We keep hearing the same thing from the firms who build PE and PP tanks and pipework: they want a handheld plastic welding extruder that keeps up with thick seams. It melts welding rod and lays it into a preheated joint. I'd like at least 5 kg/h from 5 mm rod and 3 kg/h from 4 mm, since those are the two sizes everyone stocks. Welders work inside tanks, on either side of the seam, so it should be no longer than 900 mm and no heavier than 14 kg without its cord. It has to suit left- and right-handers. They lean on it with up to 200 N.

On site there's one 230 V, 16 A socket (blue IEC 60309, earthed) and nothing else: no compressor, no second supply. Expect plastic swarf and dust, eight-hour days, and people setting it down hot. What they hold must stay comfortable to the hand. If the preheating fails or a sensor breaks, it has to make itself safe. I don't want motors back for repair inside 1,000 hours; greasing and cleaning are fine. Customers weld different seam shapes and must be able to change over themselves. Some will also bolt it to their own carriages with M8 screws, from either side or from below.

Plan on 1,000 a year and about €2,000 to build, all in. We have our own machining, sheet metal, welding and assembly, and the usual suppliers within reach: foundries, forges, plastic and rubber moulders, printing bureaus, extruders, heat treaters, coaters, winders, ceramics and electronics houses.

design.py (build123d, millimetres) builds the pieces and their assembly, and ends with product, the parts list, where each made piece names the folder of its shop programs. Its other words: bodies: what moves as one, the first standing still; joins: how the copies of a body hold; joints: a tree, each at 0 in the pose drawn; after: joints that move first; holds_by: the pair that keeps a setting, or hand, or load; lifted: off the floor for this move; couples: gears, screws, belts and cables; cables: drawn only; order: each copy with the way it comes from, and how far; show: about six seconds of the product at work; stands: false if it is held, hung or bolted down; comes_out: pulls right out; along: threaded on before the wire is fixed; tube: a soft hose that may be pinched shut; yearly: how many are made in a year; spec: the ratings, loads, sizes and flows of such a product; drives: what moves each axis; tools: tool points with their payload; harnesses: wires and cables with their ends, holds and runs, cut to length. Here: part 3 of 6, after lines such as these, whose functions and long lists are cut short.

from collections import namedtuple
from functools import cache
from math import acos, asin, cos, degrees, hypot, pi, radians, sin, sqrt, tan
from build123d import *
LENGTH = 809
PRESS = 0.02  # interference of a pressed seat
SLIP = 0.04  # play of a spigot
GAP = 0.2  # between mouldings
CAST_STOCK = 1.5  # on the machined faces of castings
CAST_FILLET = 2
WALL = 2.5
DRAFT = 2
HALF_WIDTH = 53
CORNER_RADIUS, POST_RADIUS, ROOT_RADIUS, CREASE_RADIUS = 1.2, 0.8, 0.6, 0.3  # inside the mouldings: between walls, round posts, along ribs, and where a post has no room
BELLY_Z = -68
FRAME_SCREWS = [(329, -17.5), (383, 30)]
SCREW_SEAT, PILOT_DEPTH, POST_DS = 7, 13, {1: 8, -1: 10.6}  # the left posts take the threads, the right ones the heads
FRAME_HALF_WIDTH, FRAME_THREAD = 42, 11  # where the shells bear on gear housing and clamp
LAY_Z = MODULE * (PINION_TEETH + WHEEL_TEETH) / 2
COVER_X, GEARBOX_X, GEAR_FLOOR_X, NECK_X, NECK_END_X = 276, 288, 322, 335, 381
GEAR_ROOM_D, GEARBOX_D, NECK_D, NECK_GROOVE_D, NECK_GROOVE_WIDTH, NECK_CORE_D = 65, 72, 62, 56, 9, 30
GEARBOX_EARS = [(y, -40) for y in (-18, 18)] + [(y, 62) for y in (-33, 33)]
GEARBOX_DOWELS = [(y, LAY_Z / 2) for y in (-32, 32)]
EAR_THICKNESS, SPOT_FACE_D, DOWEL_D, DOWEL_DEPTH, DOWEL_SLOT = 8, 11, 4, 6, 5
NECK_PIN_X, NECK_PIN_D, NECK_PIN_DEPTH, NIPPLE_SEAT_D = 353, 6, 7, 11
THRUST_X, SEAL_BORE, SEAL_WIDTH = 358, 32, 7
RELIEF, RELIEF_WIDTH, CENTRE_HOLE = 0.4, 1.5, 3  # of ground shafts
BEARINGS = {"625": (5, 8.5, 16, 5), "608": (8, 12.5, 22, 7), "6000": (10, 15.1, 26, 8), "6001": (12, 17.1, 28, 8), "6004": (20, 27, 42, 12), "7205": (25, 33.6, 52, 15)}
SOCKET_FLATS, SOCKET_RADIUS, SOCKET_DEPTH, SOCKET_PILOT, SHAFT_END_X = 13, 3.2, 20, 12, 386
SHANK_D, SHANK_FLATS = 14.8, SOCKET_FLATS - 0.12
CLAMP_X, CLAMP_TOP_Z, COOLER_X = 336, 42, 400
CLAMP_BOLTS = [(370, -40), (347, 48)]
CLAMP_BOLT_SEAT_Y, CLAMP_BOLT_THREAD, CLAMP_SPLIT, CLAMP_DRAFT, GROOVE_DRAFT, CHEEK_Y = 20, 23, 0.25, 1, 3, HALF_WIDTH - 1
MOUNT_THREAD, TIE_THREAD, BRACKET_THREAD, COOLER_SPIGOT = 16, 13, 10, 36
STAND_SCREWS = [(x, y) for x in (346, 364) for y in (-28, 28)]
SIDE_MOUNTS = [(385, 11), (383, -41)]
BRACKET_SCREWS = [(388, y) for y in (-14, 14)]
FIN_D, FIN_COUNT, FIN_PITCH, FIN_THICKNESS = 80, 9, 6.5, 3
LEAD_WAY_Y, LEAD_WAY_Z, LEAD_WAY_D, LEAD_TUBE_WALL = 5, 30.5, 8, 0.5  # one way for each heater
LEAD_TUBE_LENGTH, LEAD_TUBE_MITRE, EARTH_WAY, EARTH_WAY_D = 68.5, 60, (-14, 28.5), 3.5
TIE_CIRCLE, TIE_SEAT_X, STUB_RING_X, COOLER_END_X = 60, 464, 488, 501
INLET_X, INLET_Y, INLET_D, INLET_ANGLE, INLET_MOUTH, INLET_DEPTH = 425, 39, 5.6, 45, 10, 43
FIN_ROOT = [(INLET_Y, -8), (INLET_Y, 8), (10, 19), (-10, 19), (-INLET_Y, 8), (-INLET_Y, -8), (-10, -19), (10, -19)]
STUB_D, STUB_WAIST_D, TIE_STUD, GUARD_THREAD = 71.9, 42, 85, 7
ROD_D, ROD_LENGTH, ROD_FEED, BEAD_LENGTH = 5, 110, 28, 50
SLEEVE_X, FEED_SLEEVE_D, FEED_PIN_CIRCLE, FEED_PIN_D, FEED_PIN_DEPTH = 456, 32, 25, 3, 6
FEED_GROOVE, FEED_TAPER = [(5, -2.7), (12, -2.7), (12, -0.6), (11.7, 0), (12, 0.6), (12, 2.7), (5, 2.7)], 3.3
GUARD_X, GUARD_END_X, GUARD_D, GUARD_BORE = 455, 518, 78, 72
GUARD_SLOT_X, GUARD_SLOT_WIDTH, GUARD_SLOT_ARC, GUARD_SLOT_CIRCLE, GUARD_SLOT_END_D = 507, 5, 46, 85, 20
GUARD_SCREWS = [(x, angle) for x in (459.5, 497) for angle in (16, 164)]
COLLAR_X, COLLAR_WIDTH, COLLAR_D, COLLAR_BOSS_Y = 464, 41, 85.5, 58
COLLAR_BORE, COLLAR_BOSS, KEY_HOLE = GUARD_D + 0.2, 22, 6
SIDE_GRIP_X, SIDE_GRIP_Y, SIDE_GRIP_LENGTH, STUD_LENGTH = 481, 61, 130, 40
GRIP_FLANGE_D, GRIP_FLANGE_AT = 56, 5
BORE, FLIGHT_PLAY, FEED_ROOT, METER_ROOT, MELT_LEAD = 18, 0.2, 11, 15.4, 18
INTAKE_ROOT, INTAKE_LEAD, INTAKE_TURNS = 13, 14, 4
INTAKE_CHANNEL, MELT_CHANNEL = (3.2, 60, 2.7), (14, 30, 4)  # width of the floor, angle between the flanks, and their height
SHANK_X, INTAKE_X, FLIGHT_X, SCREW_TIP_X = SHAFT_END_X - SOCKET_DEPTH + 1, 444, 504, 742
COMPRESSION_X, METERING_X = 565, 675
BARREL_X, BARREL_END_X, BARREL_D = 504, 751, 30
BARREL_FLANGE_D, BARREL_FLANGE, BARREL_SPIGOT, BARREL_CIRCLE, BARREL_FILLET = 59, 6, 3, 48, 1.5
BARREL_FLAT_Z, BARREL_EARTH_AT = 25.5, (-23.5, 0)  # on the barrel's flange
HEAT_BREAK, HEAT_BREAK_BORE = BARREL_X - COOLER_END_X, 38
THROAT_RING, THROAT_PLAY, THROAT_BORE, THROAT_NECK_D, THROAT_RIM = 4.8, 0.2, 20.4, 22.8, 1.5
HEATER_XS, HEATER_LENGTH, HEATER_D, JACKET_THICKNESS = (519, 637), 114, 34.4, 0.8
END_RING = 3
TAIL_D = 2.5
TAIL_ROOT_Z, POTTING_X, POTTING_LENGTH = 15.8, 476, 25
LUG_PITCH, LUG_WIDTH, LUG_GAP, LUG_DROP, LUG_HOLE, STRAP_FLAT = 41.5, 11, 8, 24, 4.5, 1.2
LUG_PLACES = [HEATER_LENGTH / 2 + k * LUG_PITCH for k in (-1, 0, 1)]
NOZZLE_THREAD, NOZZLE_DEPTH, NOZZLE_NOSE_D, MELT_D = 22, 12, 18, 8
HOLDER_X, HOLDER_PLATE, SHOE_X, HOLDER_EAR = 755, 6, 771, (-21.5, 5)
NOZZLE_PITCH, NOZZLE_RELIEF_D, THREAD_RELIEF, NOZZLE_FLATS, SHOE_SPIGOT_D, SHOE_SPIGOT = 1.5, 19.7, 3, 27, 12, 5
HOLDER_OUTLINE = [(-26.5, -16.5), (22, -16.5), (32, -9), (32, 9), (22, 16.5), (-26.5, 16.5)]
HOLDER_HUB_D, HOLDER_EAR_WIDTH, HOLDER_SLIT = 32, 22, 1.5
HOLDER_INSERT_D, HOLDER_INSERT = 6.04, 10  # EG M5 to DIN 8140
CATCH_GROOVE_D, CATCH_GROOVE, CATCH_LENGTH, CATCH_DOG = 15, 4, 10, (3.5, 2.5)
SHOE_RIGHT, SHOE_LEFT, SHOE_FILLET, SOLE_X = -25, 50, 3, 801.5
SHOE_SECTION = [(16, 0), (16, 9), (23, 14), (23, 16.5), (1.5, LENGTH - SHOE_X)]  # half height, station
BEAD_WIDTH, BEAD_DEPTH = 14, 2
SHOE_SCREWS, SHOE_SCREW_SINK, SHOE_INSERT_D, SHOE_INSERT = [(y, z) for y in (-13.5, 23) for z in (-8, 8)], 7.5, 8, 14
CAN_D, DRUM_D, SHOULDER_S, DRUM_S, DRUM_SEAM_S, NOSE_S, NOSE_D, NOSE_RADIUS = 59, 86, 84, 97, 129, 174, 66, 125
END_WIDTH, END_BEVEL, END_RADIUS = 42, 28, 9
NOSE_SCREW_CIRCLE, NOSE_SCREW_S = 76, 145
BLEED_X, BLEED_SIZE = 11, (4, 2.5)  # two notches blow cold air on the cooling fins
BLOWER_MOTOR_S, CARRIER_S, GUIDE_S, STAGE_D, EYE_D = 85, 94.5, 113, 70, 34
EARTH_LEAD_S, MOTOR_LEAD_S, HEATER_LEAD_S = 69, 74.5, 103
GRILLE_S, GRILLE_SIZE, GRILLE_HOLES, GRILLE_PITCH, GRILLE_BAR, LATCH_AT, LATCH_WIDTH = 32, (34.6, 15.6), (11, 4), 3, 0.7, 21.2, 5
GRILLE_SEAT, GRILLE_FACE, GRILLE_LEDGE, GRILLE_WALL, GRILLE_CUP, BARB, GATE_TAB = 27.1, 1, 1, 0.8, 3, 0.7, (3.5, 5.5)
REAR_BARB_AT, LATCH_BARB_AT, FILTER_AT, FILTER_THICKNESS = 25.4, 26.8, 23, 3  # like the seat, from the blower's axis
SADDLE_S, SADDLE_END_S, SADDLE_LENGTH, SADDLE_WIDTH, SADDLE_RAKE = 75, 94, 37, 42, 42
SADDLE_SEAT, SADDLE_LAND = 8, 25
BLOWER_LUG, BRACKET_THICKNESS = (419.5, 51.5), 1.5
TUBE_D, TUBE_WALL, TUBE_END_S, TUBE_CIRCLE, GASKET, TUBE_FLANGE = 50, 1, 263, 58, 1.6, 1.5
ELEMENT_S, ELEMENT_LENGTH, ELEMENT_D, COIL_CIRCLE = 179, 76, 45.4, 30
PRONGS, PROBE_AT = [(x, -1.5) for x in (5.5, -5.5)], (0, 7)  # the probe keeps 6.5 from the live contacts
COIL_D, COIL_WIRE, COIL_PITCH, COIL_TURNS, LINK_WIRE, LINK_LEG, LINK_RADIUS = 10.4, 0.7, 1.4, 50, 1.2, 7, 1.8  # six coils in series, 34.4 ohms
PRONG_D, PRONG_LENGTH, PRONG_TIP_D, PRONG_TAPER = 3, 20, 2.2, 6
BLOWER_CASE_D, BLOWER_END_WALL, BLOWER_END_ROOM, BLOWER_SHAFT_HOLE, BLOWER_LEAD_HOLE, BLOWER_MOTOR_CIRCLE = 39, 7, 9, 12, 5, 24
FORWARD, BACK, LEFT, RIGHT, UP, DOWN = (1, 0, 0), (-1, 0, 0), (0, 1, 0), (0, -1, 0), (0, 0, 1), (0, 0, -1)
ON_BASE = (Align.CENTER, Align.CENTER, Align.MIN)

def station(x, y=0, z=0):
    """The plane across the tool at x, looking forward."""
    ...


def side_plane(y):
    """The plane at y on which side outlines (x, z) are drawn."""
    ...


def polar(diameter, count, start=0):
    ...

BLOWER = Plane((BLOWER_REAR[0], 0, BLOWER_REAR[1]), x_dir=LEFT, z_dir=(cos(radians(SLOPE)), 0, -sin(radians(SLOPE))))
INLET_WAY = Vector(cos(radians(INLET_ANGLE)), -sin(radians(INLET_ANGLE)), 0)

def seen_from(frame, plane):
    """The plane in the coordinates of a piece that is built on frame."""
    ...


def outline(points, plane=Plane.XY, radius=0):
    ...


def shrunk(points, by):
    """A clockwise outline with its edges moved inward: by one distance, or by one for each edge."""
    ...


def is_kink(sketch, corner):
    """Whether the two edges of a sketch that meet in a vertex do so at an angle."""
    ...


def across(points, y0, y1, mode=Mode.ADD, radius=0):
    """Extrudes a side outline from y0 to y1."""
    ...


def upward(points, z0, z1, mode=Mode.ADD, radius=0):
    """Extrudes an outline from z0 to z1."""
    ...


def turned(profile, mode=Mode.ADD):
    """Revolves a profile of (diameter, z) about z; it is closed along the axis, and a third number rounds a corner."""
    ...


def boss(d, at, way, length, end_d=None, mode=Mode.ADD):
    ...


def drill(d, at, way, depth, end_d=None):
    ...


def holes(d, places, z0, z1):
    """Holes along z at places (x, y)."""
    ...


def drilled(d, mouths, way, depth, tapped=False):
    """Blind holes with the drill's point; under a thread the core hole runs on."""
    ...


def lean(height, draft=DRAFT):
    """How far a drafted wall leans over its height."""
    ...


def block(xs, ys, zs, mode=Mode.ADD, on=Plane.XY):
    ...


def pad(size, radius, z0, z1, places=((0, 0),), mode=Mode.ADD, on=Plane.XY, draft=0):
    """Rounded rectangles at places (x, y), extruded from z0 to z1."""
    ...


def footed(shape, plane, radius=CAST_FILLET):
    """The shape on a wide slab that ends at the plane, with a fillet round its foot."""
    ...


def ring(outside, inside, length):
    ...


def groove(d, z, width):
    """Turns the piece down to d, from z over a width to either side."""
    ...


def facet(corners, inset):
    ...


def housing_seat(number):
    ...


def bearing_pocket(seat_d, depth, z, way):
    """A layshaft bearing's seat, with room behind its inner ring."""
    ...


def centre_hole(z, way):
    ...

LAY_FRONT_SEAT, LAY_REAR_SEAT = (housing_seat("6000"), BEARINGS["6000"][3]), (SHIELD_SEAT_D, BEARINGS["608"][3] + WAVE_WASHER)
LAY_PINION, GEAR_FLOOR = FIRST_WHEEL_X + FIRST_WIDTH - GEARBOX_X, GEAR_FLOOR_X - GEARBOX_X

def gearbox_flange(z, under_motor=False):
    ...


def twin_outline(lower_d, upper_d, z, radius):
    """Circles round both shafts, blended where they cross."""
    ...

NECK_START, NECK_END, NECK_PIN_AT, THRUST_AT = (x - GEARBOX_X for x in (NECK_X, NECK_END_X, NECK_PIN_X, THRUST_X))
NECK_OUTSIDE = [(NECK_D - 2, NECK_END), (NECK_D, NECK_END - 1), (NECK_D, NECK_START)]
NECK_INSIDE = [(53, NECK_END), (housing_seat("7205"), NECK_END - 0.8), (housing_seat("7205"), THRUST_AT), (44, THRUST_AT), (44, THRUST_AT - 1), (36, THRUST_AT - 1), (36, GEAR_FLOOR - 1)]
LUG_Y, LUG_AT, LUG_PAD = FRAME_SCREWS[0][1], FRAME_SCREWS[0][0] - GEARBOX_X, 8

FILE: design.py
def ribbed_wall(section):
    """A section, with a rib on each side for the shells' screws, drawn out with draft from the housing's rim to its neck."""
    rim = Plane.XY.offset(-CAST_STOCK)
    with BuildPart() as part:
        with BuildSketch(rim) as sketch:
            add(section)
            with Locations((0, LUG_Y)):
                RectangleRounded(2 * (FRAME_HALF_WIDTH + 2.5), 13, 3)
            fillet([corner for corner in sketch.vertices() if is_kink(sketch.sketch_local, corner)], CAST_FILLET)
        extrude(amount=NECK_START - 1 + CAST_STOCK)
        draft(part.faces().filter_by(Plane.XY, reverse=True), rim, DRAFT)
    return part.part


def housing_casting():
    """A cup that parts at its flange."""
    rim, front, end = -CAST_STOCK, NECK_START - 1, NECK_END + CAST_STOCK
    with BuildSketch() as first_stage, Locations((0, LAY_Z / 2)):
        SlotCenterToCenter(LAY_Z, GEARBOX_D - 0.6, rotation=90)
    with BuildPart() as part:
        add(footed(ribbed_wall(twin_outline(GEARBOX_D - 0.6, 41, 0, 25)), Plane.XY.offset(20)))
        add(ribbed_wall(first_stage.sketch), mode=Mode.INTERSECT)
        extrude(gearbox_flange(rim), EAR_THICKNESS + 1 - rim, taper=DRAFT)
        turned([(NECK_D + 2 + 2 * lean(end - front), front), (NECK_D + 2, end)])
        for upper_d, depth in ((GEAR_ROOM_D, 16), (32, GEAR_FLOOR)):
            with BuildPart(mode=Mode.SUBTRACT) as room:
                extrude(twin_outline(GEAR_ROOM_D - (depth < GEAR_FLOOR), upper_d, rim, 1.5), depth - rim, taper=DRAFT)
                fillet(room.faces().sort_by(Axis.Z)[-1].edges(), 1.5)
        turned([(NECK_CORE_D + 2 * lean(end - GEAR_FLOOR), GEAR_FLOOR), (NECK_CORE_D, end)], Mode.SUBTRACT)
    return part.part


def make_gear_housing():
    with BuildPart() as part:
        add(housing_casting())
        turned([(200, 0), (200, NECK_START), *NECK_OUTSIDE[::-1]], Mode.INTERSECT)
        groove(NECK_GROOVE_D, NECK_START, NECK_GROOVE_WIDTH)
        turned(NECK_INSIDE, Mode.SUBTRACT)
        turned([(43, GEAR_FLOOR), (housing_seat("6004"), GEAR_FLOOR + 0.5), (housing_seat("6004"), GEAR_FLOOR + BEARINGS["6004"][3])], Mode.SUBTRACT)
        bearing_pocket(*LAY_FRONT_SEAT, GEAR_FLOOR, 1)
        holes(5.5, GEARBOX_EARS, 0, EAR_THICKNESS)
        holes(SPOT_FACE_D, GEARBOX_EARS, EAR_THICKNESS, NECK_START)
        drilled(DOWEL_D, GEARBOX_DOWELS, UP, DOWEL_DEPTH + 0.5)
        for hand in (-1, 1):
            block((hand * FRAME_HALF_WIDTH, hand * 50), (-30, 0), (LUG_AT - LUG_PAD, NECK_START), Mode.SUBTRACT)
            drilled(4, [(hand * FRAME_HALF_WIDTH, LUG_Y, LUG_AT)], (-hand, 0, 0), FRAME_THREAD, tapped=True)
            drilled(NECK_PIN_D, [(hand * NECK_D / 2, 0, NECK_PIN_AT)], (-hand, 0, 0), NECK_PIN_DEPTH + 0.5)
        drill(6, (0, -NECK_D / 2, NECK_PIN_AT), (0, 1, 0), 15)
        drill(NIPPLE_SEAT_D, (0, -NECK_D / 2, NECK_PIN_AT), (0, 1, 0), 1)
    return part.part


def make_output_seal():
    """DIN 3760 AS: its main lip keeps the grease from the rod, its dust lip the swarf from the bearing."""
    shaft, seat_r = SEAL_BORE / 2, BEARINGS["7205"][2] / 2
    lips = [(shaft, SEAL_WIDTH), (shaft + 0.8, 5), (shaft - PRESS, 2.2), (shaft - PRESS, 1.8), (shaft + 1, 1), (shaft + 2.5, 1), (shaft + 2.5, 5)]
    with BuildPart() as part:
        revolve(outline([*lips, (seat_r - 1.5, 5), (seat_r - 1.5, 0), (seat_r + PRESS, 0), (seat_r + PRESS, SEAL_WIDTH)], Plane.XZ), Axis.Z)
    return part.part


def make_grease_nipple():
    with BuildPart() as part:
        turned([(6, -5.5), (6, 3), (4.5, 4), (4.5, 6), (6.5, 7), (6.5, 8.5), (4, 10)])
        upward(polar(8, 6), 0, 3)
    return part.part


# Clamp, cooling body and feed

CLAMP_PARTING = CLAMP_SPLIT - CAST_STOCK
CLAMP_BORES = [(NECK_GROOVE_D + 0.4, CLAMP_X, NECK_X + NECK_GROOVE_WIDTH), (NECK_D, NECK_X + NECK_GROOVE_WIDTH, NECK_END_X + 0.5), (COOLER_SPIGOT, NECK_END_X, COOLER_X)]
TIE_SCREWS, BARREL_SCREWS, FEED_PINS = polar(TIE_CIRCLE, 4, 45), polar(BARREL_CIRCLE, 4, 45), polar(FEED_PIN_CIRCLE, 2, 90)
LEAD_WAYS = [(hand * LEAD_WAY_Y, LEAD_WAY_Z) for hand in (1, -1)]


def drafted(points, y0, y1, draft, mode=Mode.ADD, radius=0):
    """A clockwise side outline that narrows from y0 to y1."""
    return loft([outline(shrunk(points, lean(abs(y - y0), draft)), side_plane(y), radius) for y in (y0, y1)], ruled=True, mode=mode)


def clamp_hollows():
    """The rough bore, a pocket round the grease nipple with the way to it, and a way for the heaters' leads."""
    (rib, _, rib_end), (neck, _, neck_end), (spigot, _, _) = ((d - 2 * CAST_STOCK, x0, x1) for d, x0, x1 in CLAMP_BORES)
    with BuildPart(mode=Mode.PRIVATE) as bore:
        turned([(rib, CLAMP_X - 3), (rib, rib_end + 1), (neck, rib_end + 4, 3), (neck, neck_end - 3, 3), (spigot, neck_end - 1.5), (spigot, COOLER_X + 5)])
    with BuildPart() as part:
        add(station(0, CLAMP_PARTING).location * bore.part)
        drafted([(342, -62), (342, -37), (362, -37), (373, -62)], CLAMP_PARTING, 20, DRAFT, radius=5)
        fillet(part.faces().filter_by(Plane.XZ).sort_by(Axis.Y)[-1].edges(), 3)
        way = [(NECK_PIN_X + x, y) for x, y in ((-8.5, CLAMP_PARTING), (-8, 4), (-3.5, 8.5), (3.5, 8.5), (8, 4), (8.5, CLAMP_PARTING))]
        upward(way, BELLY_Z - 5, -20)
        drafted([(368, 26), (368, 47), (378, 47), (386, 38), (COOLER_X + 5, 38), (COOLER_X + 5, 26)], CLAMP_PARTING, LEAD_WAY_Y + LEAD_WAY_D / 2 - LEAD_TUBE_WALL, GROOVE_DRAFT, radius=2)
        ends = [(CLAMP_X - 3, BELLY_Z - 5), (CLAMP_X - 3, 60), (COOLER_X + 4.5, 60), (COOLER_X + 4.5, BELLY_Z - 5)]  # where the dies shut on each other
        drafted(ends, CLAMP_PARTING, CHEEK_Y, GROOVE_DRAFT, Mode.INTERSECT)
    return part.part


def clamp_casting():
    """The left half, which parts at its split face; the right one is its mirror image."""
    front, top, sole = COOLER_X + 2, CLAMP_TOP_Z + 2, BELLY_Z - 2
    skirt = [(front, -40), (373, sole), (CLAMP_X, sole), (CLAMP_X + 1.5, -51)]
    with BuildPart() as part:
        cheek = drafted([(356, 21.7), (front + 5, 21.7), (front + 5, -90), (327.6, -90)], CLAMP_PARTING, CHEEK_Y, CLAMP_DRAFT, Mode.PRIVATE)
        add(footed(cheek, Plane.ZX.offset(FRAME_HALF_WIDTH)))
        drafted([(CLAMP_X, 33), (374, 33), (374, top), (front, top), *skirt], CLAMP_PARTING, CHEEK_Y, CLAMP_DRAFT, Mode.INTERSECT)
        fillet(part.edges().sort_by_distance((374, 20, 33))[0], CAST_FILLET)
        with BuildPart():  # the upper bolt's lug
            drafted([(CLAMP_X + 2, 28), (CLAMP_X + 2, 55.5), (355, 55.5), (366, 37), (380, 37), (380, 28)], CLAMP_PARTING, CLAMP_BOLT_SEAT_Y + 5, DRAFT, radius=2)
            shelf = [(y, z - lean(y - CLAMP_PARTING, CLAMP_DRAFT)) for y, z in ((CLAMP_BOLT_SEAT_Y + 1, 32.9), (HALF_WIDTH, 32.9), (HALF_WIDTH, 70), (CLAMP_BOLT_SEAT_Y + 1, 70))]
            extrude(outline(shelf, station(CLAMP_X), CAST_FILLET), 50, dir=FORWARD, mode=Mode.SUBTRACT)
        for corners in (((338, CHEEK_Y, -51), (392, CHEEK_Y, -51), (336, 45.5, BELLY_Z)), ((391, CHEEK_Y, 0), (391, CHEEK_Y, -20), (COOLER_X, FRAME_HALF_WIDTH, 0))):
            split(bisect_by=facet(corners, 0), keep=Keep.BOTTOM)
        for z, end in ((-7, 385), (-21.5, 383), (-36, 378)):
            drafted([(335, z + 2), (end, z + 0.7), (end, z - 1.3), (335, z - 2)], CHEEK_Y, CHEEK_Y - 2, GROOVE_DRAFT, Mode.SUBTRACT)
        drafted([(355, -57.5), (360.5, -48.5), (387, -48.5), (366, -59)], CHEEK_Y, CHEEK_Y - 2.5, 47, Mode.SUBTRACT)
        add(clamp_hollows(), mode=Mode.SUBTRACT)
    return part.part


def clamp_half(left):
    """Grips the gearbox's neck, with a rib in its groove; its ribbed cheek closes the shell's front."""
    with BuildPart() as part:
        add(clamp_casting())
        block((CLAMP_X - 1, COOLER_X), (CLAMP_SPLIT, HALF_WIDTH), (BELLY_Z, 60), Mode.INTERSECT)
        block((370, COOLER_X), (0, HALF_WIDTH), (CLAMP_TOP_Z, 60), Mode.SUBTRACT)
        for d, x0, x1 in CLAMP_BORES:
            drill(d, (x0, 0, 0), FORWARD, x1 - x0)
        drilled(NECK_PIN_D + 0.1, [(NECK_PIN_X, 0, 0)], LEFT, NECK_D / 2 + NECK_PIN_DEPTH + 0.5)
        drilled(6, [(COOLER_X, y, z) for y, z in TIE_SCREWS if y > 0], BACK, TIE_THREAD, tapped=True)
        # Four M8 a side for machine mounting; the stand takes the two underneath
        drilled(8, [(x, y, BELLY_Z) for x, y in STAND_SCREWS if y > 0], UP, MOUNT_THREAD, tapped=True)
        drilled(8, [(x, CHEEK_Y, z) for x, z in SIDE_MOUNTS], RIGHT, MOUNT_THREAD, tapped=True)
        drilled(4, [(*BRACKET_SCREWS[1], CLAMP_TOP_Z)], DOWN, BRACKET_THREAD, tapped=True)
        drilled(4, [(FRAME_SCREWS[1][0], FRAME_HALF_WIDTH, FRAME_SCREWS[1][1])], RIGHT, FRAME_THREAD, tapped=True)
        if left:
            for x, z in CLAMP_BOLTS:
                drill(6.6, (x, 0, z), LEFT, HALF_WIDTH)
                drill(11, (x, CLAMP_BOLT_SEAT_Y, z), LEFT, HALF_WIDTH)
        else:
            drilled(6, [(x, CLAMP_SPLIT, z) for x, z in CLAMP_BOLTS], LEFT, CLAMP_BOLT_THREAD, tapped=True)
            mirror(about=Plane.XZ, mode=Mode.REPLACE)
    return part.part


def make_clamp_left():
    return clamp_half(True)


def make_clamp_right():
    return clamp_half(False)


# The cooling body, from its rear face
FINS_END, TIE_SEAT, STUB_RING, COOLER_END, SLEEVE_SEAT, INLET_AT = (x - COOLER_X for x in (GUARD_X, TIE_SEAT_X, STUB_RING_X, COOLER_END_X, SLEEVE_X, INLET_X))
COOLER_REAR = [(COOLER_SPIGOT - 1, -3), (COOLER_SPIGOT - SLIP, -2.5), (COOLER_SPIGOT - SLIP, 0)]
COOLER_STUB = [(STUB_D - 1, COOLER_END), (STUB_D, COOLER_END - 0.5), (STUB_D, FINS_END)]
COOLER_BORE = [(FEED_SLEEVE_D + 1, COOLER_END), (FEED_SLEEVE_D, COOLER_END - 0.5), (FEED_SLEEVE_D, SLEEVE_SEAT)]
SCREW_WAY_D, FEED_LENGTH, FEED_BORE = BORE + 0.5, BARREL_X - BARREL_SPIGOT - THROAT_RING - THROAT_PLAY - SLEEVE_X, BORE + 0.1


def fin_outline():
    with BuildSketch() as sketch:
        Circle(FIN_D / 2)
        with Locations((0, -11)):
            RectangleRounded(FIN_D, FIN_D - 18, 29)
        Rectangle(2 * INLET_Y, 2 * FIN_D, mode=Mode.INTERSECT)
    return sketch.sketch


def make_cooling_body():
    """Keeps the rod cold up to the intake, and carries barrel and guard on its stub."""
    with BuildPart() as part:
        turned(COOLER_STUB)
        groove(STUB_WAIST_D, TIE_SEAT, STUB_RING - TIE_SEAT)  # the nuts of the tie studs lie here
        upward(FIN_ROOT, 0, FINS_END)
        turned(COOLER_REAR)
        with BuildSketch(*(Plane.XY.offset(k * FIN_PITCH) for k in range(FIN_COUNT))):
            add(fin_outline())
        extrude(amount=FIN_THICKNESS)
        turned([*COOLER_BORE, (SCREW_WAY_D, SLEEVE_SEAT), (SCREW_WAY_D, COOLER_REAR[0][1])], Mode.SUBTRACT)
        for hand in (-1, 1):  # a rod inlet on each side, with a funnel of 60 degrees
            way, mouth = Vector(hand * INLET_WAY.Y, 0, INLET_WAY.X), Vector(hand * INLET_Y, 0, INLET_AT)
            drill(INLET_MOUTH, mouth - way * 6, way, 12)
            drill(INLET_MOUTH, mouth + way * 6, way, (INLET_MOUTH - 4) * cos(radians(30)), 4)
            drill(INLET_D, mouth, way, INLET_DEPTH)
        holes(6.6, TIE_SCREWS, 0, TIE_SEAT)
        holes(LEAD_WAY_D + 0.1, LEAD_WAYS, 0, COOLER_END)
        holes(EARTH_WAY_D, [EARTH_WAY], STUB_RING, COOLER_END)
        holes(6, BARREL_SCREWS, STUB_RING, COOLER_END)
        drilled(FEED_PIN_D, [(x, y, SLEEVE_SEAT) for x, y in FEED_PINS], DOWN, FEED_PIN_DEPTH + 0.5)
        for x, angle in GUARD_SCREWS:
            out = Vector(*polar(2, 1, angle)[0])
            drilled(3, [out * STUB_D / 2 + (0, 0, x - COOLER_X)], -out, GUARD_THREAD, tapped=True)
    return part.part


def make_lead_tube():
    """Lines a way of the leads through the fins, from the clamp to a heater's potted sleeve; the earth wire leaves by its slanted end."""
    with BuildPart() as part:
        add(ring(LEAD_WAY_D, LEAD_WAY_D - 2 * LEAD_TUBE_WALL, COOLER_END))
        split(bisect_by=Plane((0, 0, LEAD_TUBE_LENGTH), z_dir=(-tan(radians(LEAD_TUBE_MITRE)), 0, 1)), keep=Keep.BOTTOM)
    return part.part


def make_feed_sleeve():
    """Two grooves grow shallower and press the rod into the intake thread; a ridge in each stops it twisting."""
    with BuildPart() as part:
        add(ring(FEED_SLEEVE_D - SLIP, FEED_BORE, FEED_LENGTH))
        for hand in (-1, 1):
            section = outline([(hand * x, y) for x, y in FEED_GROOVE], Plane.XY.rotated((0, -hand * FEED_TAPER, 0)), 0.3)
            extrude(section, FEED_LENGTH + 2, both=True, mode=Mode.SUBTRACT)
        drilled(FEED_PIN_D + 0.1, FEED_PINS, UP, FEED_PIN_DEPTH + 1)
    return part.part


def make_throat_ring():
    """Stops the feed sleeve, and meets the hot barrel with a thin neck only; its bore clears the feed grooves."""
    with BuildPart() as part:
        turned(THROAT_OUTSIDE)
        holes(THROAT_BORE, [(0, 0)], 0, THROAT_RING)
    return part.part


def channel_turn(root, lead, floor, flanks, height):
    """One right-hand turn of a channel."""
    top = floor / 2 + lean(height, flanks / 2)
    section = outline([(root / 2, -floor / 2), (root / 2 + height, -top), (root / 2 + height, top), (root / 2, floor / 2)], Plane.XZ)
    return Solid.sweep(section.face(), Wire([Edge.make_helix(lead, lead, BORE / 2)]), is_frenet=True)


# The screw, from the end of its shank
SCREW_D, INTAKE_ANGLE, FLIGHT_ANGLE = BORE - FLIGHT_PLAY, 40, 20  # where the channels begin
SCREW_SHOULDER, INTAKE_START, FLIGHT_START, SCREW_END = (x - SHANK_X for x in (SHAFT_END_X, INTAKE_X, FLIGHT_X, SCREW_TIP_X))
SCREW_SHANK = [(SHANK_D - 2, 0), (SHANK_D, 1), (SHANK_D, SCREW_SHOULDER)]
SCREW_CORE = [(FEED_ROOT - RELIEF, COMPRESSION_X - SHANK_X), (METER_ROOT, METERING_X - SHANK_X), (METER_ROOT, SCREW_END + 2 * MELT_LEAD)]
SCREW_TIP = [(SCREW_D, SCREW_END - 9), (3, SCREW_END)]

def make_extruder_screw():
    """Square shank, and a two-start intake thread that runs out into one channel over the feed, compression and metering zones."""
    turn = channel_turn(FEED_ROOT, MELT_LEAD, *MELT_CHANNEL)
    intake = channel_turn(INTAKE_ROOT, INTAKE_LEAD, *INTAKE_CHANNEL)
    with BuildPart() as part:
        turned(SCREW_SHANK)
        Box(SHANK_FLATS, SHANK_FLATS, SCREW_SHOULDER, align=ON_BASE, mode=Mode.INTERSECT)
        centre_hole(0, 1)
        turned([(SCREW_D, SCREW_SHOULDER), *SCREW_TIP])
        for k in range(2 * INTAKE_TURNS):
            add(Pos(0, 0, INTAKE_START + k * INTAKE_LEAD / 2) * Rot(0, 0, INTAKE_ANGLE) * intake, mode=Mode.SUBTRACT, clean=False)
        for z in range(FLIGHT_START, SCREW_END + MELT_LEAD // 2, MELT_LEAD):
            with BuildPart(mode=Mode.PRIVATE) as channel:
                add(Pos(0, 0, z) * Rot(0, 0, FLIGHT_ANGLE) * turn)
                turned(SCREW_CORE, Mode.SUBTRACT)
            add(channel.part, mode=Mode.SUBTRACT, clean=False)
    return part.part


# Barrel, guard, side handle and shoe

# The barrel, from the rear face of its flange
BARREL_END = BARREL_END_X - BARREL_X
BARREL_SPIGOT_D = FEED_SLEEVE_D - 0.12  # the barrel is lined up on the screw
THROAT_OUTSIDE = [(THROAT_NECK_D, THROAT_RING), (THROAT_NECK_D, THROAT_RIM, 0.5), (BARREL_SPIGOT_D, THROAT_RIM), (BARREL_SPIGOT_D, 0)]
BARREL_REAR = [(FEED_SLEEVE_D - 1, -BARREL_SPIGOT), (BARREL_SPIGOT_D, 0.5 - BARREL_SPIGOT), (BARREL_SPIGOT_D, 0, 0.5), (BARREL_FLANGE_D - 1, 0), (BARREL_FLANGE_D, 0.5)]
BARREL_FRONT = [(BARREL_D - 1, BARREL_END), (BARREL_D, BARREL_END - 0.5), (BARREL_D, BARREL_FLANGE, BARREL_FILLET), (BARREL_FLANGE_D - 1, BARREL_FLANGE), (BARREL_FLANGE_D, BARREL_FLANGE - 0.5)]
BARREL_THROAT, BARREL_RELIEF_D, NOZZLE_SEAT = [(THROAT_BORE + 0.4, -BARREL_SPIGOT), (BORE, BARREL_FLANGE - 1)], NOZZLE_THREAD + 0.4, BARREL_END - NOZZLE_DEPTH


def make_barrel():
    with BuildPart() as part:
        turned([*BARREL_REAR, *BARREL_FRONT[::-1]])
        turned([*BARREL_THROAT, (BORE, NOZZLE_SEAT), (NOZZLE_THREAD, NOZZLE_SEAT), (NOZZLE_THREAD, BARREL_END)], Mode.SUBTRACT)  # M22 x 1.5
        holes(BARREL_RELIEF_D, [(0, 0)], NOZZLE_SEAT, NOZZLE_SEAT + THREAD_RELIEF)
        holes(6.6, BARREL_SCREWS, 0, BARREL_FLANGE)
        holes(4, [BARREL_EARTH_AT], 0, BARREL_FLANGE)
        block((-BARREL_D, BARREL_D), (BARREL_FLAT_Z, BARREL_FLANGE_D), (0, BARREL_FLANGE), Mode.SUBTRACT)  # the leads pass over this flat
    return part.part


def make_heat_break():
    """A washer of hard mica board between the barrel's flange and the cooling body."""
    with BuildPart() as part:
        add(ring(BARREL_FLANGE_D, HEAT_BREAK_BORE, HEAT_BREAK))
        holes(6.2, [*BARREL_SCREWS, BARREL_EARTH_AT], 0, HEAT_BREAK)
        block((-BARREL_D, BARREL_D), (BARREL_FLAT_Z, BARREL_FLANGE_D), (0, HEAT_BREAK), Mode.SUBTRACT)
    return part.part


def barrel_heater(x, tail):
    """A close-wound coil, undersize so that it grips the barrel; its cold tail is led back under the guard.
    The leads are joined to it in a potted sleeve, which slides in the cooling body's front ring."""
    with BuildPart() as part:
        add(ring(HEATER_D, BARREL_D - PRESS, HEATER_LENGTH - END_RING + 3.5).moved(Pos(0, 0, -3.5)))
        with BuildLine() as path:
            FilletPolyline(*((y, z, along - x) for along, y, z in tail), radius=3)
        with BuildSketch(Plane(path.line @ 0, z_dir=path.line % 0)):
            Circle(TAIL_D / 2)
        sweep()
        boss(LEAD_WAY_D, path.line @ 1, DOWN, POTTING_LENGTH)
        boss(LEAD_WAY_D, path.line @ 1, UP, HEAT_BREAK, TAIL_D + 0.5)
    return part.part


def make_rear_heater():
    x, (y, z) = HEATER_XS[0], LEAD_WAYS[0]
    return barrel_heater(x, [(x - 1.6, y, TAIL_ROOT_Z), (x - 1.6, y, z), (POTTING_X + POTTING_LENGTH, y, z)])


def make_front_heater():
    x, (y, z) = HEATER_XS[1], LEAD_WAYS[1]
    return barrel_heater(x, [(x - 1.6, y, TAIL_ROOT_Z), (x - 1.6, y, 22), (HEATER_XS[0], y, z), (POTTING_X + POTTING_LENGTH, y, z)])


def strap_bends(bore, t):
    """Half the rolled angle of a strap, the fold of its lugs, and how far below the axis they run straight."""
    reach, aside = hypot(bore / 2 + 2 * t, STRAP_FLAT), LUG_GAP / 2 + 2 * t
    opening = degrees(asin(aside / reach) + asin(STRAP_FLAT / reach))
    return 180 - opening, 90 - opening, sqrt(reach ** 2 - aside ** 2)


def strap(bore, t, length, places, drop):
    """Rolled sheet with pairs of lugs underneath, by which screws draw it tight."""
    half_roll, fold, lug_start = strap_bends(bore, t)
    end = Plane.XZ.rotated((0, 0, -fold))
    with BuildPart() as part:
        section = outline([(bore / 2, 0), (bore / 2 + t, 0), (bore / 2 + t, length), (bore / 2, length)], end)
        revolve(section, Axis.Z, half_roll)
        extrude(section, STRAP_FLAT)
        for z in places:
            zs = (z - LUG_WIDTH / 2, z + LUG_WIDTH / 2)
            root = outline([(bore / 2, zs[0]), (bore / 2 + t, zs[0]), (bore / 2 + t, zs[1]), (bore / 2, zs[1])], end.offset(STRAP_FLAT))
            revolve(root, Axis((LUG_GAP / 2 + 2 * t, -lug_start, 0), UP), fold)
            block((LUG_GAP / 2, LUG_GAP / 2 + t), (-drop, -lug_start), zs)
            boss(LUG_WIDTH, (LUG_GAP / 2, -drop, z), (1, 0, 0), t)
            drill(LUG_HOLE, (0, -drop, z), (1, 0, 0), LUG_GAP)
        mirror(about=Plane.YZ)
    return part.part


def make_heater_jacket():
    return strap(HEATER_D, JACKET_THICKNESS, HEATER_LENGTH, LUG_PLACES, LUG_DROP)


def make_jacket_ring():
    """Shuts the jacket's front against spatter and bonds it to the earthed barrel."""
    return ring(HEATER_D, BARREL_D + SLIP, END_RING)


def guard_screw_plane(x, angle):
    out = Vector(0, *polar(2, 1, angle)[0])
    return Plane(out * (GUARD_D / 2 - 0.2) + (x, 0, 0), z_dir=out)


GUARD_SLOT_STARTS = [45 + 90 * k - GUARD_SLOT_ARC / 2 for k in range(4)]
GUARD_OUTSIDE = [(GUARD_D - 1, 0), (GUARD_D, 0.5), (GUARD_D, GUARD_END_X - GUARD_X - 0.5), (GUARD_D - 1, GUARD_END_X - GUARD_X)]


def make_barrel_guard():
    with BuildPart() as part:
        turned(GUARD_OUTSIDE)
        holes(GUARD_BORE, [(0, 0)], 0, GUARD_END_X - GUARD_X)
        with BuildSketch(Plane.XY.offset(GUARD_SLOT_X - GUARD_X)):  # slots let the barrel's heat out before it reaches the handle
            for start in GUARD_SLOT_STARTS:
                SlotArc(Edge.make_circle(GUARD_SLOT_CIRCLE / 2, start_angle=start, end_angle=start + GUARD_SLOT_ARC), GUARD_SLOT_END_D)
        extrude(amount=GUARD_SLOT_WIDTH, dir=UP, mode=Mode.SUBTRACT)
        for place in GUARD_SCREWS:
            head = seen_from(station(GUARD_X), guard_screw_plane(*place))
            drill(3.4, head.origin, -head.z_dir, 4)
            drill(7.7, head.offset(0.5).origin, -head.z_dir, 2.35, 3)  # countersink for ISO 10642 M3
    return part.part


def collar_casting():
    """Parts in the plane of the stud."""
    stud, end, half = SIDE_GRIP_X - COLLAR_X, COLLAR_BOSS_Y + CAST_STOCK, COLLAR_BOSS / 2
    levels = (-CAST_STOCK, stud, COLLAR_WIDTH + CAST_STOCK)
    with BuildPart() as part:
        turned([(COLLAR_D - 2 * lean(abs(z - stud)), z) for z in levels])
        extrude(outline([(28, -24), (end, -half), (end, half), (28, 24)], Plane.XY.offset(stud)), half, both=True, taper=DRAFT)
        for kind in (GeomType.LINE, GeomType.CIRCLE):  # the boss's edges, then its root
            fillet([edge for edge in part.edges().filter_by(kind) if abs(abs(edge.center().Z - stud) - half) < 0.1 and abs(edge.center().Y) > 1], 3)
        turned([(COLLAR_BORE - 2 * CAST_STOCK - 2 * lean(COLLAR_WIDTH / 2 - abs(z - stud)), z) for z in levels], Mode.SUBTRACT)
    return part.part


def make_handle_collar():
    with BuildPart() as part:
        add(collar_casting())
        block((-COLLAR_D, COLLAR_BOSS_Y), (-COLLAR_D, COLLAR_D), (0, COLLAR_WIDTH), Mode.INTERSECT)
        holes(COLLAR_BORE, [(0, 0)], 0, COLLAR_WIDTH)
        drill(10, (0, 0, SIDE_GRIP_X - COLLAR_X), (1, 0, 0), COLLAR_BOSS_Y)
        for place in GUARD_SCREWS[2:]:  # a key reaches the guard's front screws
            head = seen_from(station(COLLAR_X), guard_screw_plane(*place))
            drill(KEY_HOLE, head.offset(-1).origin, head.z_dir, 6)
    return part.part


def make_side_grip():
    """Moulded over the head of its stud, and cored from both ends."""
    head, end = GUARD_D / 2 + STUD_LENGTH - SIDE_GRIP_Y, SIDE_GRIP_LENGTH
    with BuildPart() as part:
        with BuildSketch(Plane.XZ) as section:
            with BuildLine():
                Polyline((19, end - 4), (19, end), (13, end), (11, head + 9.5), (0, head + 9.5), (0, 0), (8.4, 0), (8.5, GRIP_FLANGE_AT),
                         (GRIP_FLANGE_D / 2, GRIP_FLANGE_AT), (GRIP_FLANGE_D / 2, 8), (19, 8.5))
                RadiusArc((19, 8.5), (14.5, 13), 4.5)
                ThreePointArc((14.5, 13), (16.2, 65), (15, end - 12))
                RadiusArc((15, end - 12), (19, end - 4), 12)
            make_face()
            fillet(section.vertices().sort_by_distance((11, head + 9.5))[0], 2)
        revolve(axis=Axis.Z)
        holes(8, [(x, y) for x, y in polar(39, 12) if abs(x) > 1], 22, end - 18)  # flutes, clear of the parting line
        for k in range(6):  # pockets between ribs round the stud
            way = Plane.XY.rotated((0, 0, 30 + 60 * k))
            loft([outline([(r0, -half), (r1, -half), (r1, half), (r0, half)], way.offset(z), 0.8)
                  for z, r0, r1, half in ((GRIP_FLANGE_AT, 8.6, 14, 3.8), (11, 8.8, 12, 3.6), (head + 6, 9.8, 11.8, 3))], ruled=True, mode=Mode.SUBTRACT)
        add(make_grip_stud().moved(Pos(0, 0, head)), mode=Mode.SUBTRACT)
    return part.part


def make_grip_stud():
    with BuildPart() as part:
        turned([(8.8, -STUD_LENGTH), (10, 0.6 - STUD_LENGTH), (10, 0)])
        upward(polar(18.5, 6), 0, 6.4)
    return part.part


NOZZLE_COLLAR, NOZZLE_END, SOLE = HOLDER_X - BARREL_END_X, SHOE_X - BARREL_END_X, SOLE_X - SHOE_X
NOZZLE_SHANK = [(NOZZLE_THREAD - 2, -NOZZLE_DEPTH), (NOZZLE_THREAD, 1 - NOZZLE_DEPTH), (NOZZLE_THREAD, 0.5), (BARREL_D, 0.5)]
NOZZLE_NOSE = [(BARREL_D, NOZZLE_COLLAR), (NOZZLE_NOSE_D - SLIP, NOZZLE_COLLAR), (NOZZLE_NOSE_D - SLIP, NOZZLE_END - 0.5), (NOZZLE_NOSE_D - 1, NOZZLE_END)]
NOZZLE_MOUTH = [(SHOE_SPIGOT_D + 1, NOZZLE_END), (SHOE_SPIGOT_D, NOZZLE_END - 0.5), (SHOE_SPIGOT_D, NOZZLE_END - SHOE_SPIGOT - 0.1)]
NOZZLE_FUNNEL = [(BORE, -NOZZLE_DEPTH), (MELT_D, -4)]
CATCH_START = NOZZLE_COLLAR + HOLDER_EAR[1] - CATCH_GROOVE / 2


def make_melt_nozzle():
    """Seals on the floor of the barrel's M22 x 1.5 thread; the holder's catch screw runs in the groove of its nose."""
    with BuildPart() as part:
        turned([*NOZZLE_SHANK, *NOZZLE_NOSE])
        groove(NOZZLE_RELIEF_D, NOZZLE_SHANK[-1][1], -THREAD_RELIEF)
        groove(CATCH_GROOVE_D, CATCH_START, CATCH_GROOVE)
        turned([*NOZZLE_FUNNEL, (MELT_D, NOZZLE_END)], Mode.SUBTRACT)
        turned(NOZZLE_MOUTH, Mode.SUBTRACT)
        for hand in (-1, 1):
            block((hand * NOZZLE_FLATS / 2, hand * BARREL_D), (-10, 10), (0, NOZZLE_COLLAR), Mode.SUBTRACT)
    return part.part


def holder_plate():
    return outline(HOLDER_OUTLINE, radius=3)


def holder_hub():
    with BuildSketch() as sketch:
        Circle(HOLDER_HUB_D / 2)
        Rectangle(-HOLDER_OUTLINE[0][0], HOLDER_EAR_WIDTH, align=(Align.MAX, Align.CENTER))
        fillet(sketch.vertices().group_by(Axis.X)[1], 8.5)
        fillet(sketch.vertices().group_by(Axis.X)[0], 1)
    return sketch.sketch


def make_shoe_holder():
    """A pinch screw in a steel insert keeps it from turning, and a catch screw on top from coming off."""
    end = SHOE_X - HOLDER_X
    ear, along = HOLDER_EAR
    with BuildPart() as part:
        extrude(holder_hub(), end)
        extrude(holder_plate().moved(Pos(0, 0, end)), -HOLDER_PLATE)
        turned([(NOZZLE_NOSE_D + 1, 0), (NOZZLE_NOSE_D, 0.5), (NOZZLE_NOSE_D, end)], Mode.SUBTRACT)
        block((-30, 0), (-HOLDER_SLIT / 2, HOLDER_SLIT / 2), (0, end), Mode.SUBTRACT)
        drill(5.5, (ear, 0, along), (0, -1, 0), HOLDER_EAR_WIDTH / 2)
        drill(HOLDER_INSERT_D, (ear, 0, along), (0, 1, 0), HOLDER_EAR_WIDTH / 2)
        drill(5, (0, 0, along), (0, 1, 0), HOLDER_HUB_D / 2)
        holes(4.5, SHOE_SCREWS, 0, end)
        holes(SHOE_SCREW_SINK, SHOE_SCREWS[:2], 0, end - HOLDER_PLATE)
    return part.part


def make_holder_insert():
    return ring(HOLDER_INSERT_D, 5, HOLDER_INSERT)


def make_catch_screw():
    dog, shoulder = CATCH_DOG
    with BuildPart() as part:
        turned([(dog, 0), (dog, shoulder), (5, shoulder + 0.5), (5, CATCH_LENGTH - 0.5), (4, CATCH_LENGTH)])
        upward(polar(2.9, 6), CATCH_LENGTH - 3, CATCH_LENGTH, Mode.SUBTRACT)
    return part.part


def bead_channel():
    with BuildSketch() as sketch:
        with Locations((-BEAD_WIDTH / 2, 0)):
            RectangleRounded(SHOE_LEFT + 1.5 * BEAD_WIDTH, BEAD_WIDTH, 6, align=(Align.MIN, Align.CENTER))
    return sketch.sketch


def make_welding_shoe():
    """Fillet shoe: its flanks bear on both plates, its nose shuts the joint ahead of the melt, and the bead leaves to the left.
    Its spigot swells tight in the nozzle as it warms."""
    tip = LENGTH - SHOE_X
    with BuildPart() as part:
        extrude(outline(SHOE_SECTION + [(-y, z) for y, z in SHOE_SECTION[::-1]], Plane.YZ.offset(SHOE_RIGHT)), SHOE_LEFT - SHOE_RIGHT, dir=(1, 0, 0))
        fillet(part.edges().filter_by(Axis.X).group_by(Axis.Z)[1], SHOE_FILLET)
        block((-BEAD_WIDTH / 2, SHOE_LEFT), (-30, 30), (SOLE, tip), Mode.SUBTRACT)
        across([(SHOE_RIGHT, SOLE), (SHOE_RIGHT, tip), (SHOE_RIGHT + tip - SOLE, tip)], -30, 30, Mode.SUBTRACT)
        extrude(bead_channel().moved(Pos(0, 0, SOLE)), -BEAD_DEPTH, mode=Mode.SUBTRACT)
        boss(SHOE_SPIGOT_D - 2 * SLIP, (0, 0, 0), DOWN, SHOE_SPIGOT)
        holes(MELT_D, [(0, 0)], -SHOE_SPIGOT, tip)
        drilled(SHOE_INSERT_D, SHOE_SCREWS, UP, SHOE_INSERT + 0.5, tapped=True)
    return part.part


def make_shoe_insert():
    return ring(SHOE_INSERT_D, 4, SHOE_INSERT)


def make_welding_rod():
    with BuildPart() as part:
        turned([(ROD_D, -ROD_LENGTH), (ROD_D, 0)])
    return part.part


def make_melt_strand():
    with BuildPart() as part:
        turned([(MELT_D - 0.1, -BEAD_LENGTH), (MELT_D - 0.1, 0)])
        fillet(part.edges().sort_by(Axis.Z)[-1], 3)
    return part.part


# Blower and preheater

NOSE_SCREWS = polar(NOSE_SCREW_CIRCLE, 4, 45)
TUBE_SCREWS = polar(TUBE_CIRCLE, 4)
TUBE_SEATS = [(*p, NOSE_S + GASKET) for p in TUBE_SCREWS[:3]] + [(*TUBE_SCREWS[3], NOSE_S)]  # on three stops, and under the earth wire's ring
BLOWER_MOTOR_SCREWS = polar(BLOWER_MOTOR_CIRCLE, 2)
SADDLE_SCREWS = [(x, SADDLE_S) for x in (-7, 7)]
BLOWER_HOLES = [*((3.4, x, -24, s) for x, s in SADDLE_SCREWS), (EARTH_WAY_D, 0, -24, EARTH_LEAD_S),
                (BLOWER_LEAD_HOLE, 0, -24, MOTOR_LEAD_S), (11.5, 0, -38, HEATER_LEAD_S)]  # underneath
GRILLES = [Plane((0, 0, GRILLE_S), x_dir=UP, z_dir=(hand, 0, 0)) for hand in (1, -1)]
CUP_SIZE = (GRILLE_SIZE[0], GRILLE_SIZE[1] - 2 * GRILLE_LEDGE)
CUP_INSIDE = [size - 2 * GRILLE_WALL for size in CUP_SIZE]
NOSE_LUG = BLOWER.to_local_coords(Vector(BLOWER_LUG[0], 0, BLOWER_LUG[1]))
COILS = polar(COIL_CIRCLE, 6, 120)
LEG_OFFSET = COIL_D / 2 - COIL_WIRE - LINK_WIRE / 2  # a link's leg lies against the inside of its coil
LINK = (COIL_CIRCLE / 2 - 2 * LEG_OFFSET, LINK_LEG)  # span and far leg
TAIL = ((Vector(COILS[-1]) - PRONGS[0]).length - LEG_OFFSET, ELEMENT_LENGTH - PRONG_LENGTH / 2 + LINK_WIRE)


@cache
def blower_form(inset=0):
    """A can that flares to the drum; its rear end is bevelled and rounded on both sides."""
    corners = [(-5, -5), (-5, DRUM_SEAM_S), (DRUM_D / 2, DRUM_SEAM_S), (DRUM_D / 2 - 0.5, DRUM_S), (CAN_D / 2 + 0.5, SHOULDER_S), (CAN_D / 2 - 1, -5)]
    _, _, rim, edge, root, end = shrunk(corners, [0, 0, inset, inset, inset, 0])
    bevel = [(END_WIDTH / 2 + lean(NOSE_S, END_BEVEL), NOSE_S), (END_WIDTH / 2, 0)]
    with BuildPart() as part:
        turned([(2 * end[0], end[1]), (2 * root[0], root[1], 14 + inset), (2 * edge[0], edge[1], 3.5 - inset), (2 * rim[0], rim[1])])
        across(shrunk([*bevel, *((-x, s) for x, s in bevel[::-1])], inset), -DRUM_D, DRUM_D, Mode.INTERSECT, END_RADIUS - inset)
        if not inset:
            fillet(part.faces().sort_by(Axis.Z)[0].edges().filter_by(GeomType.CIRCLE), 1.5)
    return part.part


def nose_form(inset=0):
    with BuildPart() as part:
        with BuildSketch(Plane.XZ):
            with BuildLine():
                ends = Polyline((NOSE_D / 2 - 1.1 * inset, NOSE_S), (0, NOSE_S), (0, DRUM_SEAM_S), (DRUM_D / 2 - inset, DRUM_SEAM_S))
                RadiusArc(ends @ 0, ends @ 1, NOSE_RADIUS)
            make_face()
        revolve(axis=Axis.Z)
    return part.part


def grille_window():
    """The opening for a grille, with a ledge along each side and a notch for its latch."""
    end = GRILLE_SIZE[0] / 2 + GAP
    with BuildPart() as part:
        for front, width, floor in ((end, GRILLE_SIZE[1], GRILLE_SEAT), (end, CUP_SIZE[1], FILTER_AT), (LATCH_AT + GAP, LATCH_WIDTH, FILTER_AT)):
            block((-end, front), (-width / 2 - GAP, width / 2 + GAP), (floor, CAN_D / 2 + 2))
        # The long sides stand square to the can's skin, so that no feather edge is left
        flare = [(hand * (GRILLE_SIZE[1] / 2 + GAP) * z / GRILLE_SEAT, z) for hand, z in ((-1, GRILLE_SEAT), (1, GRILLE_SEAT), (1, CAN_D / 2), (-1, CAN_D / 2))]
        extrude(outline(flare, Plane.YZ), end, both=True)
    return part.part


def make_blower_housing():
    with BuildPart() as part:
        add(blower_form())
        add(blower_form(WALL), mode=Mode.SUBTRACT)
        with BuildPart():  # screw posts, which run into the wall at their full width
            with BuildSketch(Plane.XY.offset(DRUM_SEAM_S)), PolarLocations(NOSE_SCREW_CIRCLE / 2 + WALL, len(NOSE_SCREWS), 45):
                SlotCenterToCenter(2 * WALL, 5.6)
            extrude(amount=SHOULDER_S - DRUM_SEAM_S, taper=-0.5)
            add(blower_form(1), mode=Mode.INTERSECT)
        fillet(part.edges(Select.NEW).filter_by_position(Axis.Z, SHOULDER_S, DRUM_SEAM_S - 1), ROOT_RADIUS)
        with BuildPart():  # a ring that the first stage's casing seals on, and a land for the saddle's nuts
            add(ring(DRUM_D, STAGE_D - 3.5, 6).moved(Pos(0, 0, CARRIER_S - 6)))
            land = [(-CAN_D, 1), (1.5 - SADDLE_LAND, 1), (-SADDLE_LAND, SADDLE_S - 3.5), (-0.22 - SADDLE_LAND, SHOULDER_S), (-CAN_D, SHOULDER_S)]
            extrude(outline(land, Plane.YZ), 15, both=True)
            add(blower_form(1), mode=Mode.INTERSECT)
        floor = part.faces().filter_by(Plane.XY).sort_by(Axis.Z)[1]
        fillet([*floor.edges().filter_by(Axis.Y, reverse=True), part.edges().sort_by_distance((0, -CAN_D / 2, SHOULDER_S))[0]], CORNER_RADIUS)
        for x, y in NOSE_SCREWS:
            drill(2.4, (x, y, DRUM_SEAM_S), DOWN, PILOT_DEPTH, 2.15)
        add([side.location * grille_window() for side in GRILLES], mode=Mode.SUBTRACT)
        holes(3, [(0, 17)], 0, WALL)
        for d, x, y, z in BLOWER_HOLES:
            drill(d, (x, y, z), (0, -1, 0), 10)
        for x in (-BLEED_X, BLEED_X):
            block((x - BLEED_SIZE[0] / 2, x + BLEED_SIZE[0] / 2), (-DRUM_D, 0), (DRUM_SEAM_S - BLEED_SIZE[1], DRUM_SEAM_S), Mode.SUBTRACT)
    return part.part


def make_blower_grille():
    """Hooks in at the rear and latches in front; a fingernail on the latch takes it out, with its filter."""
    end, t, rim = GRILLE_SIZE[0] / 2, GRILLE_WALL, GRILLE_SEAT - GRILLE_CUP
    arm, top = LATCH_AT - t, CAN_D / 2 + 0.3
    latch = [(end - t, GRILLE_SEAT), (end - t, FILTER_AT), (LATCH_AT - 0.1, FILTER_AT), (LATCH_AT, LATCH_BARB_AT - 2), (LATCH_AT + BARB, LATCH_BARB_AT), (LATCH_AT, LATCH_BARB_AT),
             (LATCH_AT - 0.05, top), (arm, top), (arm - 0.1, FILTER_AT + t), (end, FILTER_AT + t), (end, GRILLE_SEAT)]
    with BuildPart() as part:
        pad(GRILLE_SIZE, 0.5, GRILLE_SEAT, GRILLE_SEAT + GRILLE_FACE)
        pad(CUP_SIZE, 0.5, rim, GRILLE_SEAT)
        pad(CUP_INSIDE, 0.5, rim, GRILLE_SEAT, mode=Mode.SUBTRACT)
        with BuildSketch(Plane.XY.offset(GRILLE_SEAT)):
            with GridLocations(GRILLE_PITCH, GRILLE_PITCH, *GRILLE_HOLES):
                Rectangle(GRILLE_PITCH - GRILLE_BAR, GRILLE_PITCH - GRILLE_BAR)
        extrude(amount=GRILLE_FACE, mode=Mode.SUBTRACT)
        for profile in (latch, [(-end, rim), (-end - BARB, REAR_BARB_AT), (-end, REAR_BARB_AT)]):
            across(profile, -LATCH_WIDTH / 2, LATCH_WIDTH / 2)
        block((-end, t - end), GATE_TAB, (FILTER_AT, rim))  # takes the gate
    return part.part


def make_blower_filter():
    """A pad of open foam, pressed into the grille's cup and clear of its bars."""
    with BuildPart() as part:
        pad([size + 2 * GAP for size in CUP_INSIDE], 0.5, 0, FILTER_THICKNESS)
    return part.part
